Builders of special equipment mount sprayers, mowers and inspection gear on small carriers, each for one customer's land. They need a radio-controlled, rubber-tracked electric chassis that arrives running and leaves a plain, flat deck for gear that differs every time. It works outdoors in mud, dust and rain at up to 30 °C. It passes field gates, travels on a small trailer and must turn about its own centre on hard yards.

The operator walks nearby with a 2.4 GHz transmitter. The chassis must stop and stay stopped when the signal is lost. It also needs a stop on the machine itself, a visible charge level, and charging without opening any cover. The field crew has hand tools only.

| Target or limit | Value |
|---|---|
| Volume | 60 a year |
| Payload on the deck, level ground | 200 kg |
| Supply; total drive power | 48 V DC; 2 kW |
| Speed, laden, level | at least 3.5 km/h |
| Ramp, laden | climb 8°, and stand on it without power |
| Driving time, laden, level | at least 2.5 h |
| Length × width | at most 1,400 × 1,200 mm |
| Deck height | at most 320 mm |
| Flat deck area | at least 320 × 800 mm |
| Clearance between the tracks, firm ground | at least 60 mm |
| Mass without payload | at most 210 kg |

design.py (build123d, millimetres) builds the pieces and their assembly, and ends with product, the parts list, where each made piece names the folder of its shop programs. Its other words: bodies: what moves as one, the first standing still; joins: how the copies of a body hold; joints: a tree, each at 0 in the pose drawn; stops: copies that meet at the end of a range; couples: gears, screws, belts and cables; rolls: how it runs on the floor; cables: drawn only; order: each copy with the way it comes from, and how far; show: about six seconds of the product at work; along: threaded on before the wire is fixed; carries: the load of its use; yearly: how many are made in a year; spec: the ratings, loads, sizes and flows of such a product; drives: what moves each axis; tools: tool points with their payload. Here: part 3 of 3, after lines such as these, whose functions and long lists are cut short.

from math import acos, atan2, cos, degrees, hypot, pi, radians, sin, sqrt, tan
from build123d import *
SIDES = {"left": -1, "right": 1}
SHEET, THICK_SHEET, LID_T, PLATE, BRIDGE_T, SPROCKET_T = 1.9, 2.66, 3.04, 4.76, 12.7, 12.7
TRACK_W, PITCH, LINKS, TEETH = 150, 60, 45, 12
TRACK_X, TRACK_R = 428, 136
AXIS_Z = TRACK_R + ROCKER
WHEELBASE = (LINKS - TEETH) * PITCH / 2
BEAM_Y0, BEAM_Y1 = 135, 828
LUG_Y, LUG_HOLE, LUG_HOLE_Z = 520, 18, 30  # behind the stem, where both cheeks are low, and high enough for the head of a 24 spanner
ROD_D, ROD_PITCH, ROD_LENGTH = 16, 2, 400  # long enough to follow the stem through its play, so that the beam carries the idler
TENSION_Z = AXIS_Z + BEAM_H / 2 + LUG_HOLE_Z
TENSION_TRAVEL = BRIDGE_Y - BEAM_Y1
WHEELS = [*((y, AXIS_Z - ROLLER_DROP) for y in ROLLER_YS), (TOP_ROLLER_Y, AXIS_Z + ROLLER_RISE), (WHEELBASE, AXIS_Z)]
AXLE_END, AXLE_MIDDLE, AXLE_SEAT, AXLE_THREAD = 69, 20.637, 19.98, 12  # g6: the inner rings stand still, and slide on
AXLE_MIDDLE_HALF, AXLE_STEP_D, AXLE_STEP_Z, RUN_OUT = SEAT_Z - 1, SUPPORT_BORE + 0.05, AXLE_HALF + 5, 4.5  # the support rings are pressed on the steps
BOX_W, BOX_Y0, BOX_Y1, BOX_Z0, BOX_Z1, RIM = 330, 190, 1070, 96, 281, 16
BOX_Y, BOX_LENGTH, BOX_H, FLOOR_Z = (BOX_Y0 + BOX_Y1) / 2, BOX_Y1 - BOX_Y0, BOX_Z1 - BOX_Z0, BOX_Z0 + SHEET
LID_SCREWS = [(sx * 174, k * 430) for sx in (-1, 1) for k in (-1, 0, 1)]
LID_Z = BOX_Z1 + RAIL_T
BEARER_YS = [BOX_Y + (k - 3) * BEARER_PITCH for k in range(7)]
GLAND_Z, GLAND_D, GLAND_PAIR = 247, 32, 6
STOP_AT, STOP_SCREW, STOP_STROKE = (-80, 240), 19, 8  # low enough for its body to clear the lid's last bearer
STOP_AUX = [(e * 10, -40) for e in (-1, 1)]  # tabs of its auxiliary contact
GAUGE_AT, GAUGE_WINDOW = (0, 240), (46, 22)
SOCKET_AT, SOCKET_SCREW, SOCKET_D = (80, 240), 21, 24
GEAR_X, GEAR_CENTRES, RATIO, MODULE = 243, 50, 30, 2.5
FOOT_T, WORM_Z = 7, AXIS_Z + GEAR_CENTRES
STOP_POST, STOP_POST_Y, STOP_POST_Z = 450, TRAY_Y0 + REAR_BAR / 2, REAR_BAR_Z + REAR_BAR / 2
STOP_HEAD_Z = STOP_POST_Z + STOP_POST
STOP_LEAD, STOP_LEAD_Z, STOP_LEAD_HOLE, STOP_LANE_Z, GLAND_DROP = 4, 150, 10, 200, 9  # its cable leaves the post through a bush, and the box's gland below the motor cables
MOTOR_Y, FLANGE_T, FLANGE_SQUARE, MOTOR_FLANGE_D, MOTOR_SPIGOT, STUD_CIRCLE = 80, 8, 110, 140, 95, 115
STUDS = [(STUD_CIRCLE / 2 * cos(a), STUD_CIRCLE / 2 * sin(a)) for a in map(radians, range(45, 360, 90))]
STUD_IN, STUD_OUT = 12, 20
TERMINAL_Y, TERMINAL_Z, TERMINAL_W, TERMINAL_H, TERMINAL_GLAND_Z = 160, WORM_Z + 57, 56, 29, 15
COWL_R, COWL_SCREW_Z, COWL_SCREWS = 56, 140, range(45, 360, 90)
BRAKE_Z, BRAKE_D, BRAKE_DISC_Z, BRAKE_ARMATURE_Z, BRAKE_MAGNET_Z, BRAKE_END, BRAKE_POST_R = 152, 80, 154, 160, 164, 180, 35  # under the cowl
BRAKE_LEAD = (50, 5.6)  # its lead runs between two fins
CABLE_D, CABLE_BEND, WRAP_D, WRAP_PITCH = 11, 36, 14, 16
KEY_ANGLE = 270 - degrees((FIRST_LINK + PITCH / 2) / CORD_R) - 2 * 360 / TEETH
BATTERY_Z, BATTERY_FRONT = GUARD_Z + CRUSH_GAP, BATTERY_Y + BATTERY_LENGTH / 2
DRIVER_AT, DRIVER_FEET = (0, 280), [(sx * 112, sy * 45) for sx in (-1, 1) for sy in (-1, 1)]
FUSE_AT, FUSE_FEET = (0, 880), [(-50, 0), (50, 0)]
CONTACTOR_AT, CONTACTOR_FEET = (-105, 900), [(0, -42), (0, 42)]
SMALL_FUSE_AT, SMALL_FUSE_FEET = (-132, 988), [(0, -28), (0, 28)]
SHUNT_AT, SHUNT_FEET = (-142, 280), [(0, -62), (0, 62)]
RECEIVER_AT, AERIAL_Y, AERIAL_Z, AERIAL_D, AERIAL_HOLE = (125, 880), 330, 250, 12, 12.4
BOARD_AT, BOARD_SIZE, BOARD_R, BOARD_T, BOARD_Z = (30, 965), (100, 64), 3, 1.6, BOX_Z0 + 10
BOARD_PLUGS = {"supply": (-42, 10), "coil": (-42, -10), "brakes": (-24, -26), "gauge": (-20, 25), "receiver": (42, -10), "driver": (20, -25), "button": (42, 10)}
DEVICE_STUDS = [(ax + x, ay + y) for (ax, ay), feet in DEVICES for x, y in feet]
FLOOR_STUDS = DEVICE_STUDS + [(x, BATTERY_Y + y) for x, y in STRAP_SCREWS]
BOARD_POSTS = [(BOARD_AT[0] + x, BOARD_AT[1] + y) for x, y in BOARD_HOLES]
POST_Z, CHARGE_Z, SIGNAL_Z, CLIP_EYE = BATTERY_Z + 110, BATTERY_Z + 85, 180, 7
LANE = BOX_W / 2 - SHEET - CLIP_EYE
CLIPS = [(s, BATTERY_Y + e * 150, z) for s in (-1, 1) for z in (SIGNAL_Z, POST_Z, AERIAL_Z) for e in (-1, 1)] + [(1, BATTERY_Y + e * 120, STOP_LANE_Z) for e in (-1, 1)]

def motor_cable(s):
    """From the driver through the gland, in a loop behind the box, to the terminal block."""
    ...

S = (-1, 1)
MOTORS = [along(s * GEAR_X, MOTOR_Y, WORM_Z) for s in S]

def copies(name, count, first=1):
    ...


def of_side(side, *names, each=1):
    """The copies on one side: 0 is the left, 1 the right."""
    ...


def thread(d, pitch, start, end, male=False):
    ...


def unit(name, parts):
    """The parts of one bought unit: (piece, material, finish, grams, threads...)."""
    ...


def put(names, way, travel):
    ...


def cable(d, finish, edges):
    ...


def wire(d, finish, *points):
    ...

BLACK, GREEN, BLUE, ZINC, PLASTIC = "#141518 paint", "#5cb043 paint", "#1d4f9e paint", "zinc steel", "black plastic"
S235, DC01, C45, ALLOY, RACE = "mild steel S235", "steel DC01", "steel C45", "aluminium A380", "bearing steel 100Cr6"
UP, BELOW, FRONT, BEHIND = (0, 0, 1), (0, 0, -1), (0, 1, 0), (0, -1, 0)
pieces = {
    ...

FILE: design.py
    **unit("two-channel brushless motor driver 48 V, 2 x 30 A, 60 A peak", [
        ("Driver heat sink", "aluminium 6063-T6", "aluminium", 770), ("Driver board", "FR4", "green plastic", 70), ("Driver power stage", "PBT-GF30", PLASTIC, 260)]),
    **unit("shunt regulator 57 V with its braking resistor, 5 ohm", [("Shunt regulator", "aluminium 6063-T6", "aluminium", 340)]),
    **unit("fuse holder with ANL fuse 80 A 80 V DC", [("Fuse holder", "PA6-GF30", PLASTIC, 110)]),
    **unit("fuse holder with blade fuse 2 A 80 V DC", [("Control fuse", "PA6-GF30", PLASTIC, 18)]),
    **unit("self-adhesive sponge rubber pad 40 x 40 x 6", [("Battery pad", "foam", "black foam", 3)]),
    **unit("self-adhesive rubber pad 40 x 40 x 10", [("Battery foot", "rubber EPDM", "black rubber", 19)]),
    **unit("self-adhesive cable clip 7 mm", [("Cable clip", "PA6", "white plastic", 1.5)]),
    **unit("DC contactor 100 A with precharge resistor and auxiliary contact, coil 48 V 6 W", [("Contactor", "PBT-GF30", "#c9c6bd plastic", 420)]),
    **unit("radio receiver 2.4 GHz 6 channels 5 V with two aerial sockets, on adhesive tape", [("Receiver", "ABS", PLASTIC, 16)]),
    **unit("sealed disc aerial 2.4 GHz with M12 stud", [("Aerial", "ABS", PLASTIC, 35, thread(AERIAL_D, 1.5, (0, 0, 0), (0, 0, 14), True))]),
    **unit("emergency stop disconnect switch ED125, 125 A 80 V DC, latching, with auxiliary contact and panel seal", [
        ("Disconnect switch", "PBT-GF30", PLASTIC, 360, *(thread(5, 0.8, (e * STOP_SCREW, 0, 0), (e * STOP_SCREW, 0, -12)) for e in S)),
        ("Disconnect plunger", C45, "blackened steel", 30, thread(8, 1.25, (0, 0, 30), (0, 0, 40), True))]),
    **unit("red mushroom knob 42 mm, M8", [("Stop knob", "PA6", "#e0343c plastic", 20, thread(8, 1.25, (0, 0, 30), (0, 0, 43)))]),
    **unit("battery gauge 48 V 0.2 W, snap-in, with panel seal", [("Battery gauge", "ABS", "#33343c plastic", 22)]),
    **unit("charging socket 60 V 15 A with flap and panel seal", [("Charging socket", "PA6", PLASTIC, 35)]),
    **unit("sealed emergency stop box, latching, opening contact 1 A 60 V DC, with foot seal and a cable out of its foot", [
        ("Rear stop box", "ABS", "#e8c22e plastic", 110), ("Rear stop knob", "PA6", "#e0343c plastic", 25)]),
    **unit("rubber cable bush 5 mm for a 10 mm hole", [("Cable bush", "rubber EPDM", "black rubber", 0.5)]),
    **unit("cable gland M32 x 1.5 with three-hole seal", [("Cable gland", "brass C360", "nickel", 85, thread(GLAND_D, 1.5, (0, 0, 0), (0, 0, -10), True))]),
    **unit("lock nut M32 x 1.5", [("Gland nut", "brass C360", "nickel", 14, thread(GLAND_D, 1.5, (0, 0, 0), (0, 0, 5)))]),
    **unit("DIN 929 weld nut M14", [("Weld nut", S235, BLACK, 23, thread(14, 2, (0, 0, -1.8), (0, 0, 11)))]),
    **unit("headed self-clinching stud M5 x 15", [("Floor stud", "bolt steel 23MnB4", ZINC, 2.5, thread(5, 0.8, (0, 0, 15), (0, 0, 2.5), True))]),
    **unit("blind self-clinching standoff M3 x 10", [("Board standoff", "free-cutting steel 11SMnPb30", ZINC, 0.7, thread(3, 0.5, (0, 0, 10), (0, 0, 3.5)))]),
    **unit("DIN 127 B lock washer M6", [("End spring washer", "spring steel", "blackened steel", 0.9)]),
    **unit("DIN 127 B lock washer M8", [("Sprocket spring washer", "spring steel", ZINC, 1.7)]),
    **unit("DIN 127 B lock washer M14", [("Flange bearing spring washer", "spring steel", ZINC, 6.5)]),
    **unit("DIN 7349 thick washer M8", [("Gearbox washer", S235, ZINC, 9.1)]),
    **unit("DIN 6885 A parallel key 8 x 7 x 80", [("Gearbox key", C45, "steel", 34)]),
    **unit("DIN 6885 A parallel key 8 x 7 x 50", [("Hub key", C45, "steel", 21)]),
    **unit("DIN 6885 A parallel key 5 x 5 x 22", [("Motor key", C45, "steel", 4)]),
    **unit("spiral cable wrap 15 mm, left length", [("Left spiral wrap", "HDPE", "#d5d9e0 plastic", 15)]),
    **unit("spiral cable wrap 15 mm, right length", [("Right spiral wrap", "HDPE", "#d5d9e0 plastic", 14)]),

    # The lid, side, board, disconnect and set screws and the motor studs have a locking patch, which their names don't say
    **{name: {"bought": size} for name, size in {
        "Rim nut": "CLINCH M4", "Floor nut": "ISO7040 M5", "Strap nut": "ISO7040 M5", "Board screw": "ISO7045 M3x6",
        "Tension rod": f"ROD M16x{ROD_LENGTH}", "Rod jam nut": "ISO4032 M16", "Tension nut": "ISO4032 M16", "Tension lock nut": "ISO4032 M16",
        "Sprocket screw": "ISO4762 M8x25", "Hub set screw": "ISO4026 M8x10", "Bearing set screw": "ISO4026 M6x6", "Flange bearing washer": "ISO7089 M14", "Flange bearing bolt": "ISO4017 M14x35",
        "Gearbox bolt": "ISO4017 M8x30", "Gearbox nut": "ISO7040 M8", "Motor stud": f"ROD M8x{STUD_IN + STUD_OUT}", "Motor washer": "ISO7089 M8",
        "Terminal screw": "ISO7045 M3x10", "Aerial nut": "ISO4035 M12x1.5", "Socket screw": "ISO7045 M4x12", "Socket nut": "ISO10511 M4",
        "Rear stop screw": "ISO7045 M4x12", "Rear stop nut": "ISO10511 M4"}.items()},
    **{name: {"bought": size, "finish": "blackened steel"} for name, size in {
        "Axle washer": "ISO7089 M12", "Axle nut": "ISO7040 M12", "End screw": "ISO4762 M6x20", "Motor nut": "ISO7040 M8", "Cowl screw": "ISO7045 M3x6",
        "Disconnect screw": "ISO7045 M5x12"}.items()},
    "Lid screw": {"bought": "ISO7045 M4x10", "finish": "#b3a56a paint"},  # yellow zinc plate
    "Side screw": {"bought": "ISO4017 M6x12", "finish": "#b3a56a paint"},  # yellow zinc plate
}
pieces["Axle"]["threads"] = [thread(AXLE_THREAD, 1.75, (0, 0, e * AXLE_END), (0, 0, e * (AXLE_STEP_Z + RUN_OUT)), True) for e in S]
pieces["Fork bridge"]["threads"] = [thread(ROD_D, ROD_PITCH, (0, TENSION_Z - AXIS_Z, 0), (0, TENSION_Z - AXIS_Z, BRIDGE_T))]

GEARBOX_PARTS = ("Gearbox housing", "Gearbox flange", "Gearbox cap", "Breather", "Worm", "Worm wheel", "Output sleeve", "Worm end bearing", "Worm input bearing", "Input seal", "Gearbox rating plate")
MOTOR_PARTS = ("Motor housing", "Motor stator", "Motor winding", "Hall sensor board", "Motor rotor", "Brake magnet", "Brake armature", "Brake disc",
               "Motor fan", "Fan cowl", "Terminal box", "Terminal block", "Terminal lid", "Motor rating plate")

# At the sprocket: rated 3.2 N m x 30 x 0.75. Peak: 36 A while the worm turns (4.8 x 30 x 0.75), and 60 A for a second to break it away (8 x 30 x 0.45).
# A thermistor sits in the motor's flange, which is bolted to the gearbox. From 75 C the driver holds the motor to 1400 rpm, and leaves it its torque.
# Each brake gives 2 x 30 / 0.67 = 90 N m through the back-driven worm: laden, down 10 degrees at 1.2 m/s, the chassis stands within 0.4 m.
RATED_TORQUE, PEAK_TORQUE = 72, 108

bodies, joints, couples, stops, drives, order = {"frame": ["Box tub-1"]}, [], [], [], [], []

# Steel joins are MIG welds. The end walls and the front cross tube are welded tight all round, and the rim's corners are filled and ground flush.
# The frame is welded in a jig, whose bar runs through the shaft holes of all four cheeks and sets the trays. The lid's bearers are stitched on from below.
# Each track frame slides onto the rear cross tube, which is welded all round in the inner cheek, across the beam's underside, and to the outer cheek.
# The tension lug is welded all round; its side seams fill the flare between its foot and the beam's corners.
joins = [["Rear wall-1", "Box tub-1", "weld"], ["Front wall-1", "Box tub-1", "weld"], ["Front cross tube-1", "Box tub-1", "weld"], ["Rear cross tube-1", "Rear wall-1", "weld"],
         *([copy, "Box tub-1", "press"] for copy in copies("Rim nut", len(LID_SCREWS)) + copies("Floor stud", len(FLOOR_STUDS)) + copies("Board standoff", len(BOARD_POSTS))),
         *([copy, "Box tub-1", "weld"] for copy in copies("Lid rail", 2)), *([copy, "Box tub-1", "glue"] for copy in copies("Cable clip", len(CLIPS))),
         *([copy, "Battery-1", "glue"] for copy in copies("Battery pad", 4)), *([copy, "Battery tray-1", "glue"] for copy in copies("Battery foot", 4)),
         *([copy, "Lid-1", "weld"] for copy in copies("Lid bearer", len(BEARER_YS))),
         ["Lid gasket-1", "Box tub-1", "glue"], ["Receiver-1", "Box tub-1", "glue"], ["Battery gauge-1", "Front wall-1", "snap"],
         ["Stop post-1", "Rear bar-1", "weld"], ["Stop post head-1", "Stop post-1", "weld"], ["Cable bush-1", "Stop post-1", "press"],
         *([copy, "Front cross tube-1", "weld"] for copy in copies("Lashing eye", 2)), *([copy, "Rear cross tube-1", "weld"] for copy in copies("Lashing eye", 2, 3))]

order += [{"put": ["Box tub-1"]},
          put(copies("Rim nut", len(LID_SCREWS)), BELOW, 10), put(copies("Floor stud", len(FLOOR_STUDS)), BELOW, 20), put(copies("Board standoff", len(BOARD_POSTS)), BELOW, 15),
          put(["Rear wall-1"], BEHIND, 30), put(["Front wall-1"], FRONT, 30), put(copies("Lid rail", 2), UP, 10), put(["Front cross tube-1"], (1, 0, 0), 600),
          put(["Rear cross tube-1"], BEHIND, 50), put(copies("Gearbox tray", 2), BEHIND, 40), put(["Rear bar-1"], BEHIND, 40),
          put(["Stop post-1"], UP, 30), put(["Stop post head-1"], UP, 20), put(copies("Lashing eye", 2), FRONT, 30), put(copies("Lashing eye", 2, 3), BEHIND, 30)]

for i, (side, s) in enumerate(SIDES.items()):
    one = lambda name: f"{name}-{i + 1}"
    out, inward = (s, 0, 0), (-s, 0, 0)
    weld_nuts, posts = of_side(i, "Weld nut", each=4), of_side(i, "Standoff", each=4)
    joins += [[one(a), one(b), "weld"] for a, b in (("Inner cheek", "Track beam"), ("Outer cheek", "Track beam"), ("Tension lug", "Track beam"), ("Beam cap", "Track beam"), ("Fork stem", "Fork bridge"))]
    joins += [[one(a), b, "weld"] for a, b in (("Inner cheek", "Front cross tube-1"), ("Gearbox tray", "Rear bar-1"))]
    joins += [[one(name), "Rear cross tube-1", "weld"] for name in ("Inner cheek", "Track beam", "Outer cheek", "Gearbox tray")]
    joins += [[copy, one("Inner cheek"), "weld"] for copy in weld_nuts[:2]] + [[copy, one("Outer cheek"), "weld"] for copy in weld_nuts[2:] + posts]
    joins += [[copy, one("Fork bridge"), "weld"] for copy in of_side(i, "Fork arm", each=2)]
    order += [{"group": f"{side} inner cheek", "steps": [{"put": [one("Inner cheek")]}, put(weld_nuts[:2], out, 15)]},
              {"group": f"{side} outer cheek", "steps": [{"put": [one("Outer cheek")]}, put(weld_nuts[2:], inward, 15), put(posts, out, 15)]},
              {"group": f"{side} track frame", "steps": [{"put": [one("Track beam")]}, put([one("Tension lug")], UP, 20), put([one("Beam cap")], BEHIND, 20),
                                                         put([f"@{side} inner cheek"], inward, 30), put([f"@{side} outer cheek"], out, 30)]},
              put([f"@{side} track frame"], out, 120)]

for i, (side, s) in enumerate(SIDES.items()):
    one = lambda name: f"{name}-{i + 1}"
    out, inward, x = (s, 0, 0), (-s, 0, 0), s * TRACK_X
    belt = {"belt": one("Track"), "drive": f"{side} drive"}

    # Drive: motor, worm, wheel, sleeve, shaft, hub, sprocket, track
    bodies[f"{side} sprocket"] = [*of_side(i, "Drive shaft", "Gearbox key", "Hub key", "End washer", "End spring washer", "End screw", "Sprocket hub", "Sprocket", "Hub set screw", "Worm wheel", "Output sleeve"),
                                  *of_side(i, "Sprocket screw", "Sprocket spring washer", each=6), *of_side(i, "Flange bearing insert", "Bearing set screw", "Hub spacer", each=2)]
    bodies[f"{side} rotor"] = of_side(i, "Motor rotor", "Brake disc", "Motor fan", "Motor key", "Worm")
    joints += [{"name": f"{side} drive", "type": "hinge", "on": "frame", "moves": f"{side} sprocket", "at": [x, 0, AXIS_Z], "axis": [-1, 0, 0]},
               {"name": f"{side} motor", "type": "hinge", "on": "frame", "moves": f"{side} rotor", "at": [s * GEAR_X, MOTOR_Y, WORM_Z], "axis": [0, 1, 0]}]
    couples.append({"follows": f"{side} motor", "drive": f"{side} drive", "ratio": -RATIO, "between": [one("Worm"), one("Worm wheel")], "unit": True})
    drives.append({"joint": f"{side} drive", "by": [one("Motor stator"), one("Motor rotor")], "rated": RATED_TORQUE, "peak": PEAK_TORQUE, "speed": 600, "brake": True})
    joins += [[one(key), one(shaft), "press"] for key, shaft in (("Gearbox key", "Drive shaft"), ("Hub key", "Drive shaft"), ("Motor key", "Motor rotor"))]

    # Tensioner: two nuts on the fork's rod squeeze the lug between them. They are turned one after the other, not as one
    # The range ends where a new track is taut; the rod has 20 more for a worn one
    bodies[f"{side} fork"] = [*of_side(i, "Fork stem", "Fork bridge", "Tension rod", "Rod jam nut"), *of_side(i, "Fork arm", each=2)]
    bodies[f"{side} tension nuts"] = of_side(i, "Tension nut", "Tension lock nut")
    joints += [{"name": f"{side} tension nuts", "type": "hinge", "on": "frame", "moves": f"{side} tension nuts", "at": [x, LUG_Y, TENSION_Z], "axis": [0, -1, 0],
                "range": [-TENSION_TRAVEL / ROD_PITCH * 360, 0], "holds_by": [one("Tension lock nut"), one("Tension lug")]},
               {"name": f"{side} tension", "type": "slide", "on": "frame", "moves": f"{side} fork", "at": [x, BEAM_Y1, AXIS_Z], "axis": [0, 1, 0], "range": [-TENSION_TRAVEL, 0]}]
    couples += [{"follows": f"{side} tension", "drive": f"{side} tension nuts", "ratio": ROD_PITCH / 360, "between": [one("Tension rod"), copy]} for copy in bodies[f"{side} tension nuts"]]
    stops.append({"joint": f"{side} tension", "at": -TENSION_TRAVEL, "between": [one("Fork bridge"), one("Track beam")]})
    arms = of_side(i, "Fork arm", each=2)
    order += [{"group": f"{side} fork", "steps": [{"put": [one("Fork bridge")]}, put([one("Fork stem")], BEHIND, 20), put(arms, FRONT, 20),
                                                  put([one("Tension rod")], BEHIND, 20), put([one("Rod jam nut")], BEHIND, ROD_LENGTH), put([one("Tension nut")], BEHIND, ROD_LENGTH)]},
              put([f"@{side} fork"], FRONT, ROD_LENGTH), {"put": [one("Tension lock nut")], "path": [[0, -45, 0], [0, 0, 60]]}]

    for k, (y, z) in enumerate(WHEELS):
        n, is_idler = i * len(WHEELS) + k, y == WHEELBASE
        name = f"{side} idler" if is_idler else f"{side} top roller" if z > AXIS_Z else f"{side} roller {k + 1}"
        wheel, shaft = one("Idler") if is_idler else f"Roller-{i * (len(WHEELS) - 1) + k + 1}", f"Axle-{n + 1}"
        inner, outer, seals, supports, washers, nuts = (of_side(n, part, each=2) for part in ("Bearing inner ring", "Bearing outer ring", "Wheel seal", "Support ring", "Axle washer", "Axle nut"))
        bodies[name] = [wheel, *outer, *seals]
        if is_idler:
            bodies[f"{side} fork"] += [shaft, *inner, *supports, *washers, *nuts]
        joints.append({"name": name, "type": "hinge", "on": f"{side} fork" if is_idler else "frame", "moves": name, "at": [x, y, z], "axis": [-1, 0, 0]})
        couples.append({"follows": name, "between": [wheel, one("Sprocket")], **belt})
        joins += [[copy, wheel, "press"] for copy in outer + seals] + [[copy, shaft, "press"] for copy in supports]
        order += [{"group": name, "steps": [{"put": [wheel]}, put([inner[0], outer[0]], (-1, 0, 0), 20), put([shaft], (1, 0, 0), 120), put([inner[1], outer[1]], (1, 0, 0), 45),
                                            *(put([copy], (e, 0, 0), 35) for pair in (seals, supports) for e, copy in zip(S, pair))]},
                  put([f"@{name}"], FRONT if is_idler else UP if z > AXIS_Z else BELOW, 140 if is_idler else 60),
                  *(put([copy], (e, 0, 0), 22) for pair in (washers, nuts) for e, copy in zip(S, pair))]

    # The two self-aligning flange bearings set the shaft, and the gearbox hangs on it. Only then are the shims slid under its feet,
    # and its bolts go in with 1.5 of play each way, so that nothing bends the shaft. Its key is driven in from the inner end, once the shaft is home.
    spacers = of_side(i, "Hub spacer", each=2)
    bearings = [[f"Flange bearing {part}-{2 * i + k}" for part in ("housing", "insert")] for k in (1, 2)]
    bolt_on = lambda k, way: [put(bearings[k], way, 45), *(put(of_side(2 * i + k, f"Flange bearing {part}", each=2), way, 38) for part in ("washer", "spring washer", "bolt"))]
    key_side = (0, cos(radians(KEY_ANGLE)), sin(radians(KEY_ANGLE)))
    order += [*bolt_on(0, inward),
              {"group": f"{side} motor", "steps": [{"put": [*of_side(i, *MOTOR_PARTS), *of_side(i, "Motor bearing", each=2)]}, put(of_side(i, "Terminal screw", each=4), UP, 12),
                                                   *(put([copy], (sin(a), 0, cos(a)), 8) for copy, a in zip(of_side(i, "Cowl screw", each=4), map(radians, COWL_SCREWS))),
                                                   put([one("Motor key")], UP, 10), put(of_side(i, "Motor stud", each=4), BEHIND, 15)]},
              {"group": f"{side} geared motor", "steps": [{"put": [*of_side(i, *GEARBOX_PARTS), *of_side(i, "Output bearing", "Output seal", each=2)]}, put([f"@{side} motor"], FRONT, 40),
                                                          *({"put": [copy], "path": [[0, -travel, 0], [30 * y / abs(y), 0, 0]]} for part, travel in (("Motor washer", 12.5), ("Motor nut", 10.6))
                                                            for copy, (_, y) in zip(of_side(i, part, each=4), STUDS)),
                                                          put(of_side(i, "Gearbox nut", each=4)[:2], (-1, 0, 0), 16), put(of_side(i, "Gearbox nut", each=4)[2:], (1, 0, 0), 16)]},
              put([f"@{side} geared motor"], UP, 200),
              {"group": f"{side} sprocket", "steps": [{"put": [one("Sprocket hub")]}, put([one("Sprocket")], inward, 40), *(put(of_side(i, part, each=6), inward, 45) for part in ("Sprocket spring washer", "Sprocket screw"))]},
              {"group": f"{side} shaft", "steps": [{"put": [one("Drive shaft")]}, put([one("Hub key")], key_side, 10)]},
              {"put": spacers[:1], "path": [[s * 25, 0, 0], [0, -120, 0]]}, put([f"@{side} sprocket"], BEHIND, 200), put([f"@{side} shaft"], out, 290), put(spacers[1:], out, 65),
              put([one("Gearbox key")], inward, 90), *(put([one(part)], inward, 25) for part in ("End washer", "End spring washer", "End screw")), *bolt_on(1, out),
              put([one("Hub set screw"), *of_side(i, "Bearing set screw", each=2)], key_side, 12),
              put(of_side(i, "Gearbox shim", each=2), BEHIND, 130), *(put(of_side(i, part, each=4), BELOW, 35) for part in ("Gearbox washer", "Gearbox bolt")),
              {"put": [one("Track")], "in_place": "wound"}]  # it is endless, and is worked over the wheels with the fork drawn back

# The stop knob is pushed in to latch the switch open, and pulled out to switch on.
bodies["stop knob"] = ["Disconnect plunger-1", "Stop knob-1"]
joints.append({"name": "stop", "type": "slide", "on": "frame", "moves": "stop knob", "at": [STOP_AT[0], BOX_Y1, STOP_AT[1]], "axis": [0, -1, 0], "range": [0, STOP_STROKE],
               "holds_by": ["Disconnect plunger-1", "Disconnect switch-1"]})
stops += [{"joint": "stop", "at": end, "between": ["Disconnect plunger-1", "Disconnect switch-1"]} for end in (0, STOP_STROKE)]

order += [{"put": ["Cable gland-1"], "path": [[0, -40, 0], [0, 0, 100]]}, put(["Gland nut-1"], FRONT, 15),
          put(["Cable bush-1"], FRONT, 15), put(["Rear stop box-1", "Rear stop knob-1"], UP, 30), put(copies("Rear stop screw", 2), UP, 20), put(copies("Rear stop nut", 2), BELOW, 12),
          put(["Driver heat sink-1", "Driver board-1", "Driver power stage-1"], UP, 200), put(["Shunt regulator-1", "Fuse holder-1", "Control fuse-1", "Contactor-1", "Receiver-1", "Control board-1"], UP, 200),
          put(copies("Floor nut", len(DEVICE_STUDS)) + copies("Board screw", len(BOARD_POSTS)), UP, 20),
          *(put(of_side(i, name), (e * s, 0, 0), 20) for i, s in enumerate(S) for name, e in (("Aerial", 1), ("Aerial nut", -1))),
          *(put([copy for copy, clip in zip(copies("Cable clip", len(CLIPS)), CLIPS) if clip[0] == s], (-s, 0, 0), 20) for s in S),
          {"put": ["Disconnect switch-1", "Disconnect plunger-1"], "path": [[0, -60, 0], [0, 0, 100]]}, put(copies("Disconnect screw", 2), FRONT, 14), put(["Stop knob-1"], FRONT, 20),
          put(["Battery gauge-1", "Charging socket-1"], FRONT, 35), put(copies("Socket screw", 2), FRONT, 15), put(copies("Socket nut", 2), BEHIND, 12),
          {"put": ["Left spiral wrap-1", "Right spiral wrap-1"], "in_place": "wound"},
          put(["Battery tray-1"], UP, 200), put(copies("Battery foot", 4), UP, 200), put(["Battery-1"], UP, 200),
          put(copies("Battery pad", 4), UP, 20), put(copies("Battery strap", 2), UP, 200), put(copies("Strap nut", 4), UP, 20),
          {"group": "lid", "steps": [{"put": ["Lid-1"]}, put(copies("Lid bearer", len(BEARER_YS)), BELOW, 20)]},
          put(["Lid gasket-1"], UP, 20), put(["@lid"], UP, 30), put(copies("Lid screw", len(LID_SCREWS)), UP, 20),
          *(put(names, (s, 0, 0), 30) for i, s in enumerate(S) for names in (of_side(i, "Side plate"), of_side(i, "Side screw", each=4)))]

# Rails
#   48 V power: battery (100 A) - 80 A fuse - emergency disconnect - contactor - driver, 10 mm2; 48 A at full power, 72 A peak.
#     Braking current goes back to the battery. If that is cut off or full, the shunt regulator on the driver's terminals (2 x 2.5 mm2) burns up to 650 W at 57 V.
#   48 V control, 0.7 A: a short tap of 2.5 mm2 on the battery's side of the disconnect - 2 A fuse - the disconnect's auxiliary contact - control board - rear stop button and back, 0.75 mm2;
#     feeds the contactor coil (0.13 A), both brakes (0.25 A each) and the gauge. The motors cannot keep it alive.
#   5 V, 0.5 A: step-down converter on the control board; feeds its processor and the receiver, which has an aerial on each side.
# Each motor: one channel of the driver, by one cable of 3 x 4 mm2 phases and 8 x 0.25 mm2 for the Hall sensors, the thermistor and the brake. Its fan sits on the rotor.
# Each brake: the board's brake output, by a lead that meets the motor cables' brake cores at the driver. It is open only while the sticks command a move.
# Stop: the red knob opens both 48 V rails, so the contactor drops and the brakes close. The rear button opens the control rail, which does the same. On loss of radio the board ramps the drives down for 0.3 s with the battery still on,
#   then closes the brakes and drops the contactor, whose auxiliary contact it checks before each start. Its firmware is left out; a hand transmitter with its own stop is packed with each chassis
# Plugs on the board, no two alike: supply and rear stop button JST VH of 2 and 3 ways; gauge, driver, receiver, contactor and brakes JST XH of 2, 3, 4, 5 and 6 ways.
# Charging: the socket goes to the battery's own protected charge port, 2 x 2.5 mm2.
PLUGS = {name: (BOARD_AT[0] + x, BOARD_AT[1] + y, BOARD_Z + BOARD_T) for name, (x, y) in BOARD_PLUGS.items()}
above = lambda p, z: (p[0], p[1], z)
POST_Y, STOP_Y = BATTERY_FRONT + 8, BOX_Y1 - SHEET - 80
FUSE_IN, FUSE_OUT = ((FUSE_AT[0] + e * 25, FUSE_AT[1], FLOOR_Z + 30) for e in (1, -1))
STOP_IN, STOP_OUT = ((STOP_AT[0] + e * 20, STOP_Y, STOP_AT[1]) for e in (1, -1))
CONTACTOR_IN, CONTACTOR_OUT = ((CONTACTOR_AT[0], CONTACTOR_AT[1] + e * 17, FLOOR_Z + 88) for e in (1, -1))
DRIVER_PLUS, DRIVER_MINUS = ((e * 18, DRIVER_AT[1] + 45, FLOOR_Z + 33.6) for e in S)
DRIVER_SIGNAL, COIL = (66, DRIVER_AT[1] - 13, FLOOR_Z + 23.6), (CONTACTOR_AT[0] + 34, CONTACTOR_AT[1] + 16, FLOOR_Z + 36)
BOARD_PLUS, BOARD_MINUS = ((PLUGS["supply"][0], PLUGS["supply"][1] + e * 1.98, PLUGS["supply"][2]) for e in (1, -1))
BRAKE_SOCKET = (-DRIVER_SIGNAL[0], *DRIVER_SIGNAL[1:])
SHUNT_PLUS, SHUNT_MINUS = ((SHUNT_AT[0], SHUNT_AT[1] + y, FLOOR_Z + 55) for y in (44, 32))
AUX_IN, AUX_OUT = ((STOP_AT[0] + x, BOX_Y1 - SHEET + z, STOP_AT[1] - 30) for x, z in STOP_AUX)
AERIAL_SOCKETS = {s: (RECEIVER_AT[0] + s * 8, RECEIVER_AT[1] + 18, FLOOR_Z + 15) for s in S}
TAP = (STOP_IN[0], STOP_Y + 4, STOP_AT[1] - 7)
TAP_IN, TAP_OUT = ((SMALL_FUSE_AT[0], SMALL_FUSE_AT[1] + e * 15, FLOOR_Z + 18) for e in S)
RED, DARK, GREY = "red rubber", "black rubber", "grey rubber"
cables = [
    *(cable(CABLE_D, "#c4c8cf plastic", motor_cable(s)) for s in S),
    wire(7, RED, (25, POST_Y, POST_Z), above(FUSE_IN, POST_Z), FUSE_IN),
    wire(7, RED, FUSE_OUT, above(FUSE_OUT, STOP_AT[1]), (STOP_IN[0], STOP_Y - 50, STOP_AT[1]), STOP_IN),
    wire(7, RED, STOP_OUT, (STOP_OUT[0], STOP_Y - 25, STOP_AT[1]), above(CONTACTOR_IN, STOP_AT[1]), CONTACTOR_IN),
    wire(7, RED, CONTACTOR_OUT, above(CONTACTOR_OUT, POST_Z), (-LANE, POST_Y + 30, POST_Z), (-LANE, DRIVER_PLUS[1], POST_Z), above(DRIVER_PLUS, POST_Z), DRIVER_PLUS),
    wire(7, DARK, (85, POST_Y, POST_Z), (85, POST_Y + 36, POST_Z), (LANE, POST_Y + 36, POST_Z), (LANE, DRIVER_MINUS[1], POST_Z), above(DRIVER_MINUS, POST_Z), DRIVER_MINUS),
    wire(3.6, RED, SHUNT_PLUS, above(SHUNT_PLUS, 172), (DRIVER_PLUS[0] - 9, DRIVER_PLUS[1], 172), (DRIVER_PLUS[0] - 9, *DRIVER_PLUS[1:])),
    wire(3.6, DARK, SHUNT_MINUS, above(SHUNT_MINUS, 168), (DRIVER_MINUS[0] - 9, SHUNT_MINUS[1], 168), (DRIVER_MINUS[0] - 9, DRIVER_MINUS[1] - 5, 150), (DRIVER_MINUS[0] - 9, DRIVER_MINUS[1] - 5, DRIVER_MINUS[2])),
    wire(3.6, RED, TAP, above(TAP, 195), above(TAP_IN, 195), TAP_IN),
    wire(2.4, RED, TAP_OUT, above(TAP_OUT, 185), above(AUX_IN, 185), AUX_IN),
    wire(2.4, RED, AUX_OUT, above(AUX_OUT, 160), above(BOARD_PLUS, 160), BOARD_PLUS),
    wire(2.4, DARK, (85, POST_Y - 4, POST_Z - 10), (85, POST_Y - 4, 195), (85, POST_Y + 70, 195), above(BOARD_MINUS, 195), BOARD_MINUS),
    wire(4, GREY, PLUGS["coil"], above(PLUGS["coil"], COIL[2]), (COIL[0] + 25, *COIL[1:]), COIL),
    wire(4, "blue rubber", PLUGS["brakes"], above(PLUGS["brakes"], SIGNAL_Z), (PLUGS["brakes"][0], POST_Y + 60, SIGNAL_Z), (-LANE, POST_Y + 60, SIGNAL_Z),
         (-LANE, BRAKE_SOCKET[1], SIGNAL_Z), above(BRAKE_SOCKET, SIGNAL_Z), BRAKE_SOCKET),
    *(wire(3, DARK, *(tuple((motor * Pos(r, BRAKE_LEAD[1], z)).position) for r, z in ((BRAKE_LEAD[0], TERMINAL_Y - MOTOR_Y), (BRAKE_LEAD[0], BRAKE_END - 8), (BRAKE_D / 2 - 0.4, BRAKE_END - 8))))
      for motor in MOTORS),
    wire(4, GREY, PLUGS["gauge"], above(PLUGS["gauge"], GAUGE_AT[1]), (GAUGE_AT[0], BOX_Y1 - 35, GAUGE_AT[1]), (GAUGE_AT[0], BOX_Y1 - 18, GAUGE_AT[1])),
    wire(4, GREY, PLUGS["receiver"], above(PLUGS["receiver"], 148), (RECEIVER_AT[0] - 8, RECEIVER_AT[1] - 14, 148), (RECEIVER_AT[0] - 8, RECEIVER_AT[1] - 14, FLOOR_Z + 15)),
    wire(4, GREY, PLUGS["driver"], above(PLUGS["driver"], SIGNAL_Z), (LANE, POST_Y + 70, SIGNAL_Z), (LANE, DRIVER_SIGNAL[1], SIGNAL_Z), above(DRIVER_SIGNAL, SIGNAL_Z), DRIVER_SIGNAL),
    wire(7, DARK, (SOCKET_AT[0], BOX_Y1 - 26, SOCKET_AT[1]), (SOCKET_AT[0], POST_Y + 130, SOCKET_AT[1]), (55, POST_Y + 40, CHARGE_Z + 10), (55, POST_Y, CHARGE_Z)),
    wire(STOP_LEAD, DARK, (0, STOP_POST_Y, STOP_HEAD_Z + THICK_SHEET), (0, STOP_POST_Y, STOP_LEAD_Z), (0, 60, STOP_LEAD_Z), (0, 150, GLAND_Z - GLAND_DROP),
         (0, BOX_Y0 + 32, GLAND_Z - GLAND_DROP), (0, BOX_Y0 + 32, STOP_LANE_Z), (LANE, BOX_Y0 + 32, STOP_LANE_Z), (LANE, PLUGS["button"][1], STOP_LANE_Z),
         above(PLUGS["button"], STOP_LANE_Z), PLUGS["button"]),
    *(wire(2, DARK, (s * LANE, AERIAL_Y + AERIAL_D / 2, AERIAL_Z), (s * LANE, POST_Y + 60, AERIAL_Z), (socket[0], POST_Y + 60, AERIAL_Z), above(socket, AERIAL_Z), socket)
      for s, socket in AERIAL_SOCKETS.items()),
]

product = {
    "name": "Rubber-tracked electric carrier chassis",
    "yearly": 60,
    "pieces": pieces,
    "bodies": bodies,
    "joins": joins,
    "joints": joints,
    "stops": stops,
    "couples": couples,
    "drives": drives,
    "tools": [{"on": "Lid-1", "at": [0, WHEELBASE / 2, LID_Z + LID_T], "payload_kg": 200}],
    "carries": [{"on": ["Lid-1"], "newtons": 2000}],
    "rolls": {"along": [0, 1, 0], "wheels": []},
    "cables": cables,
    "order": order,
    "show": [{"move": {"roll": TEETH * PITCH, "left drive": 360, "right drive": 360}, "seconds": 2.2},
             {"move": {"left drive": 450, "right drive": 270}, "seconds": 0.8}, {"move": {"left drive": 360, "right drive": 360}, "seconds": 0.8},
             {"move": {"roll": 0, "left drive": 0, "right drive": 0}, "seconds": 2}, {"move": {"stop": STOP_STROKE}, "seconds": 0.3}],
    "spec": {"grams": 160000, "size": [1260, 1050, 640], "volts": 48, "watts": 2000,
             "loads": [{"joint": f"{side} drive", "newton_metres": PEAK_TORQUE} for side in SIDES]},
}
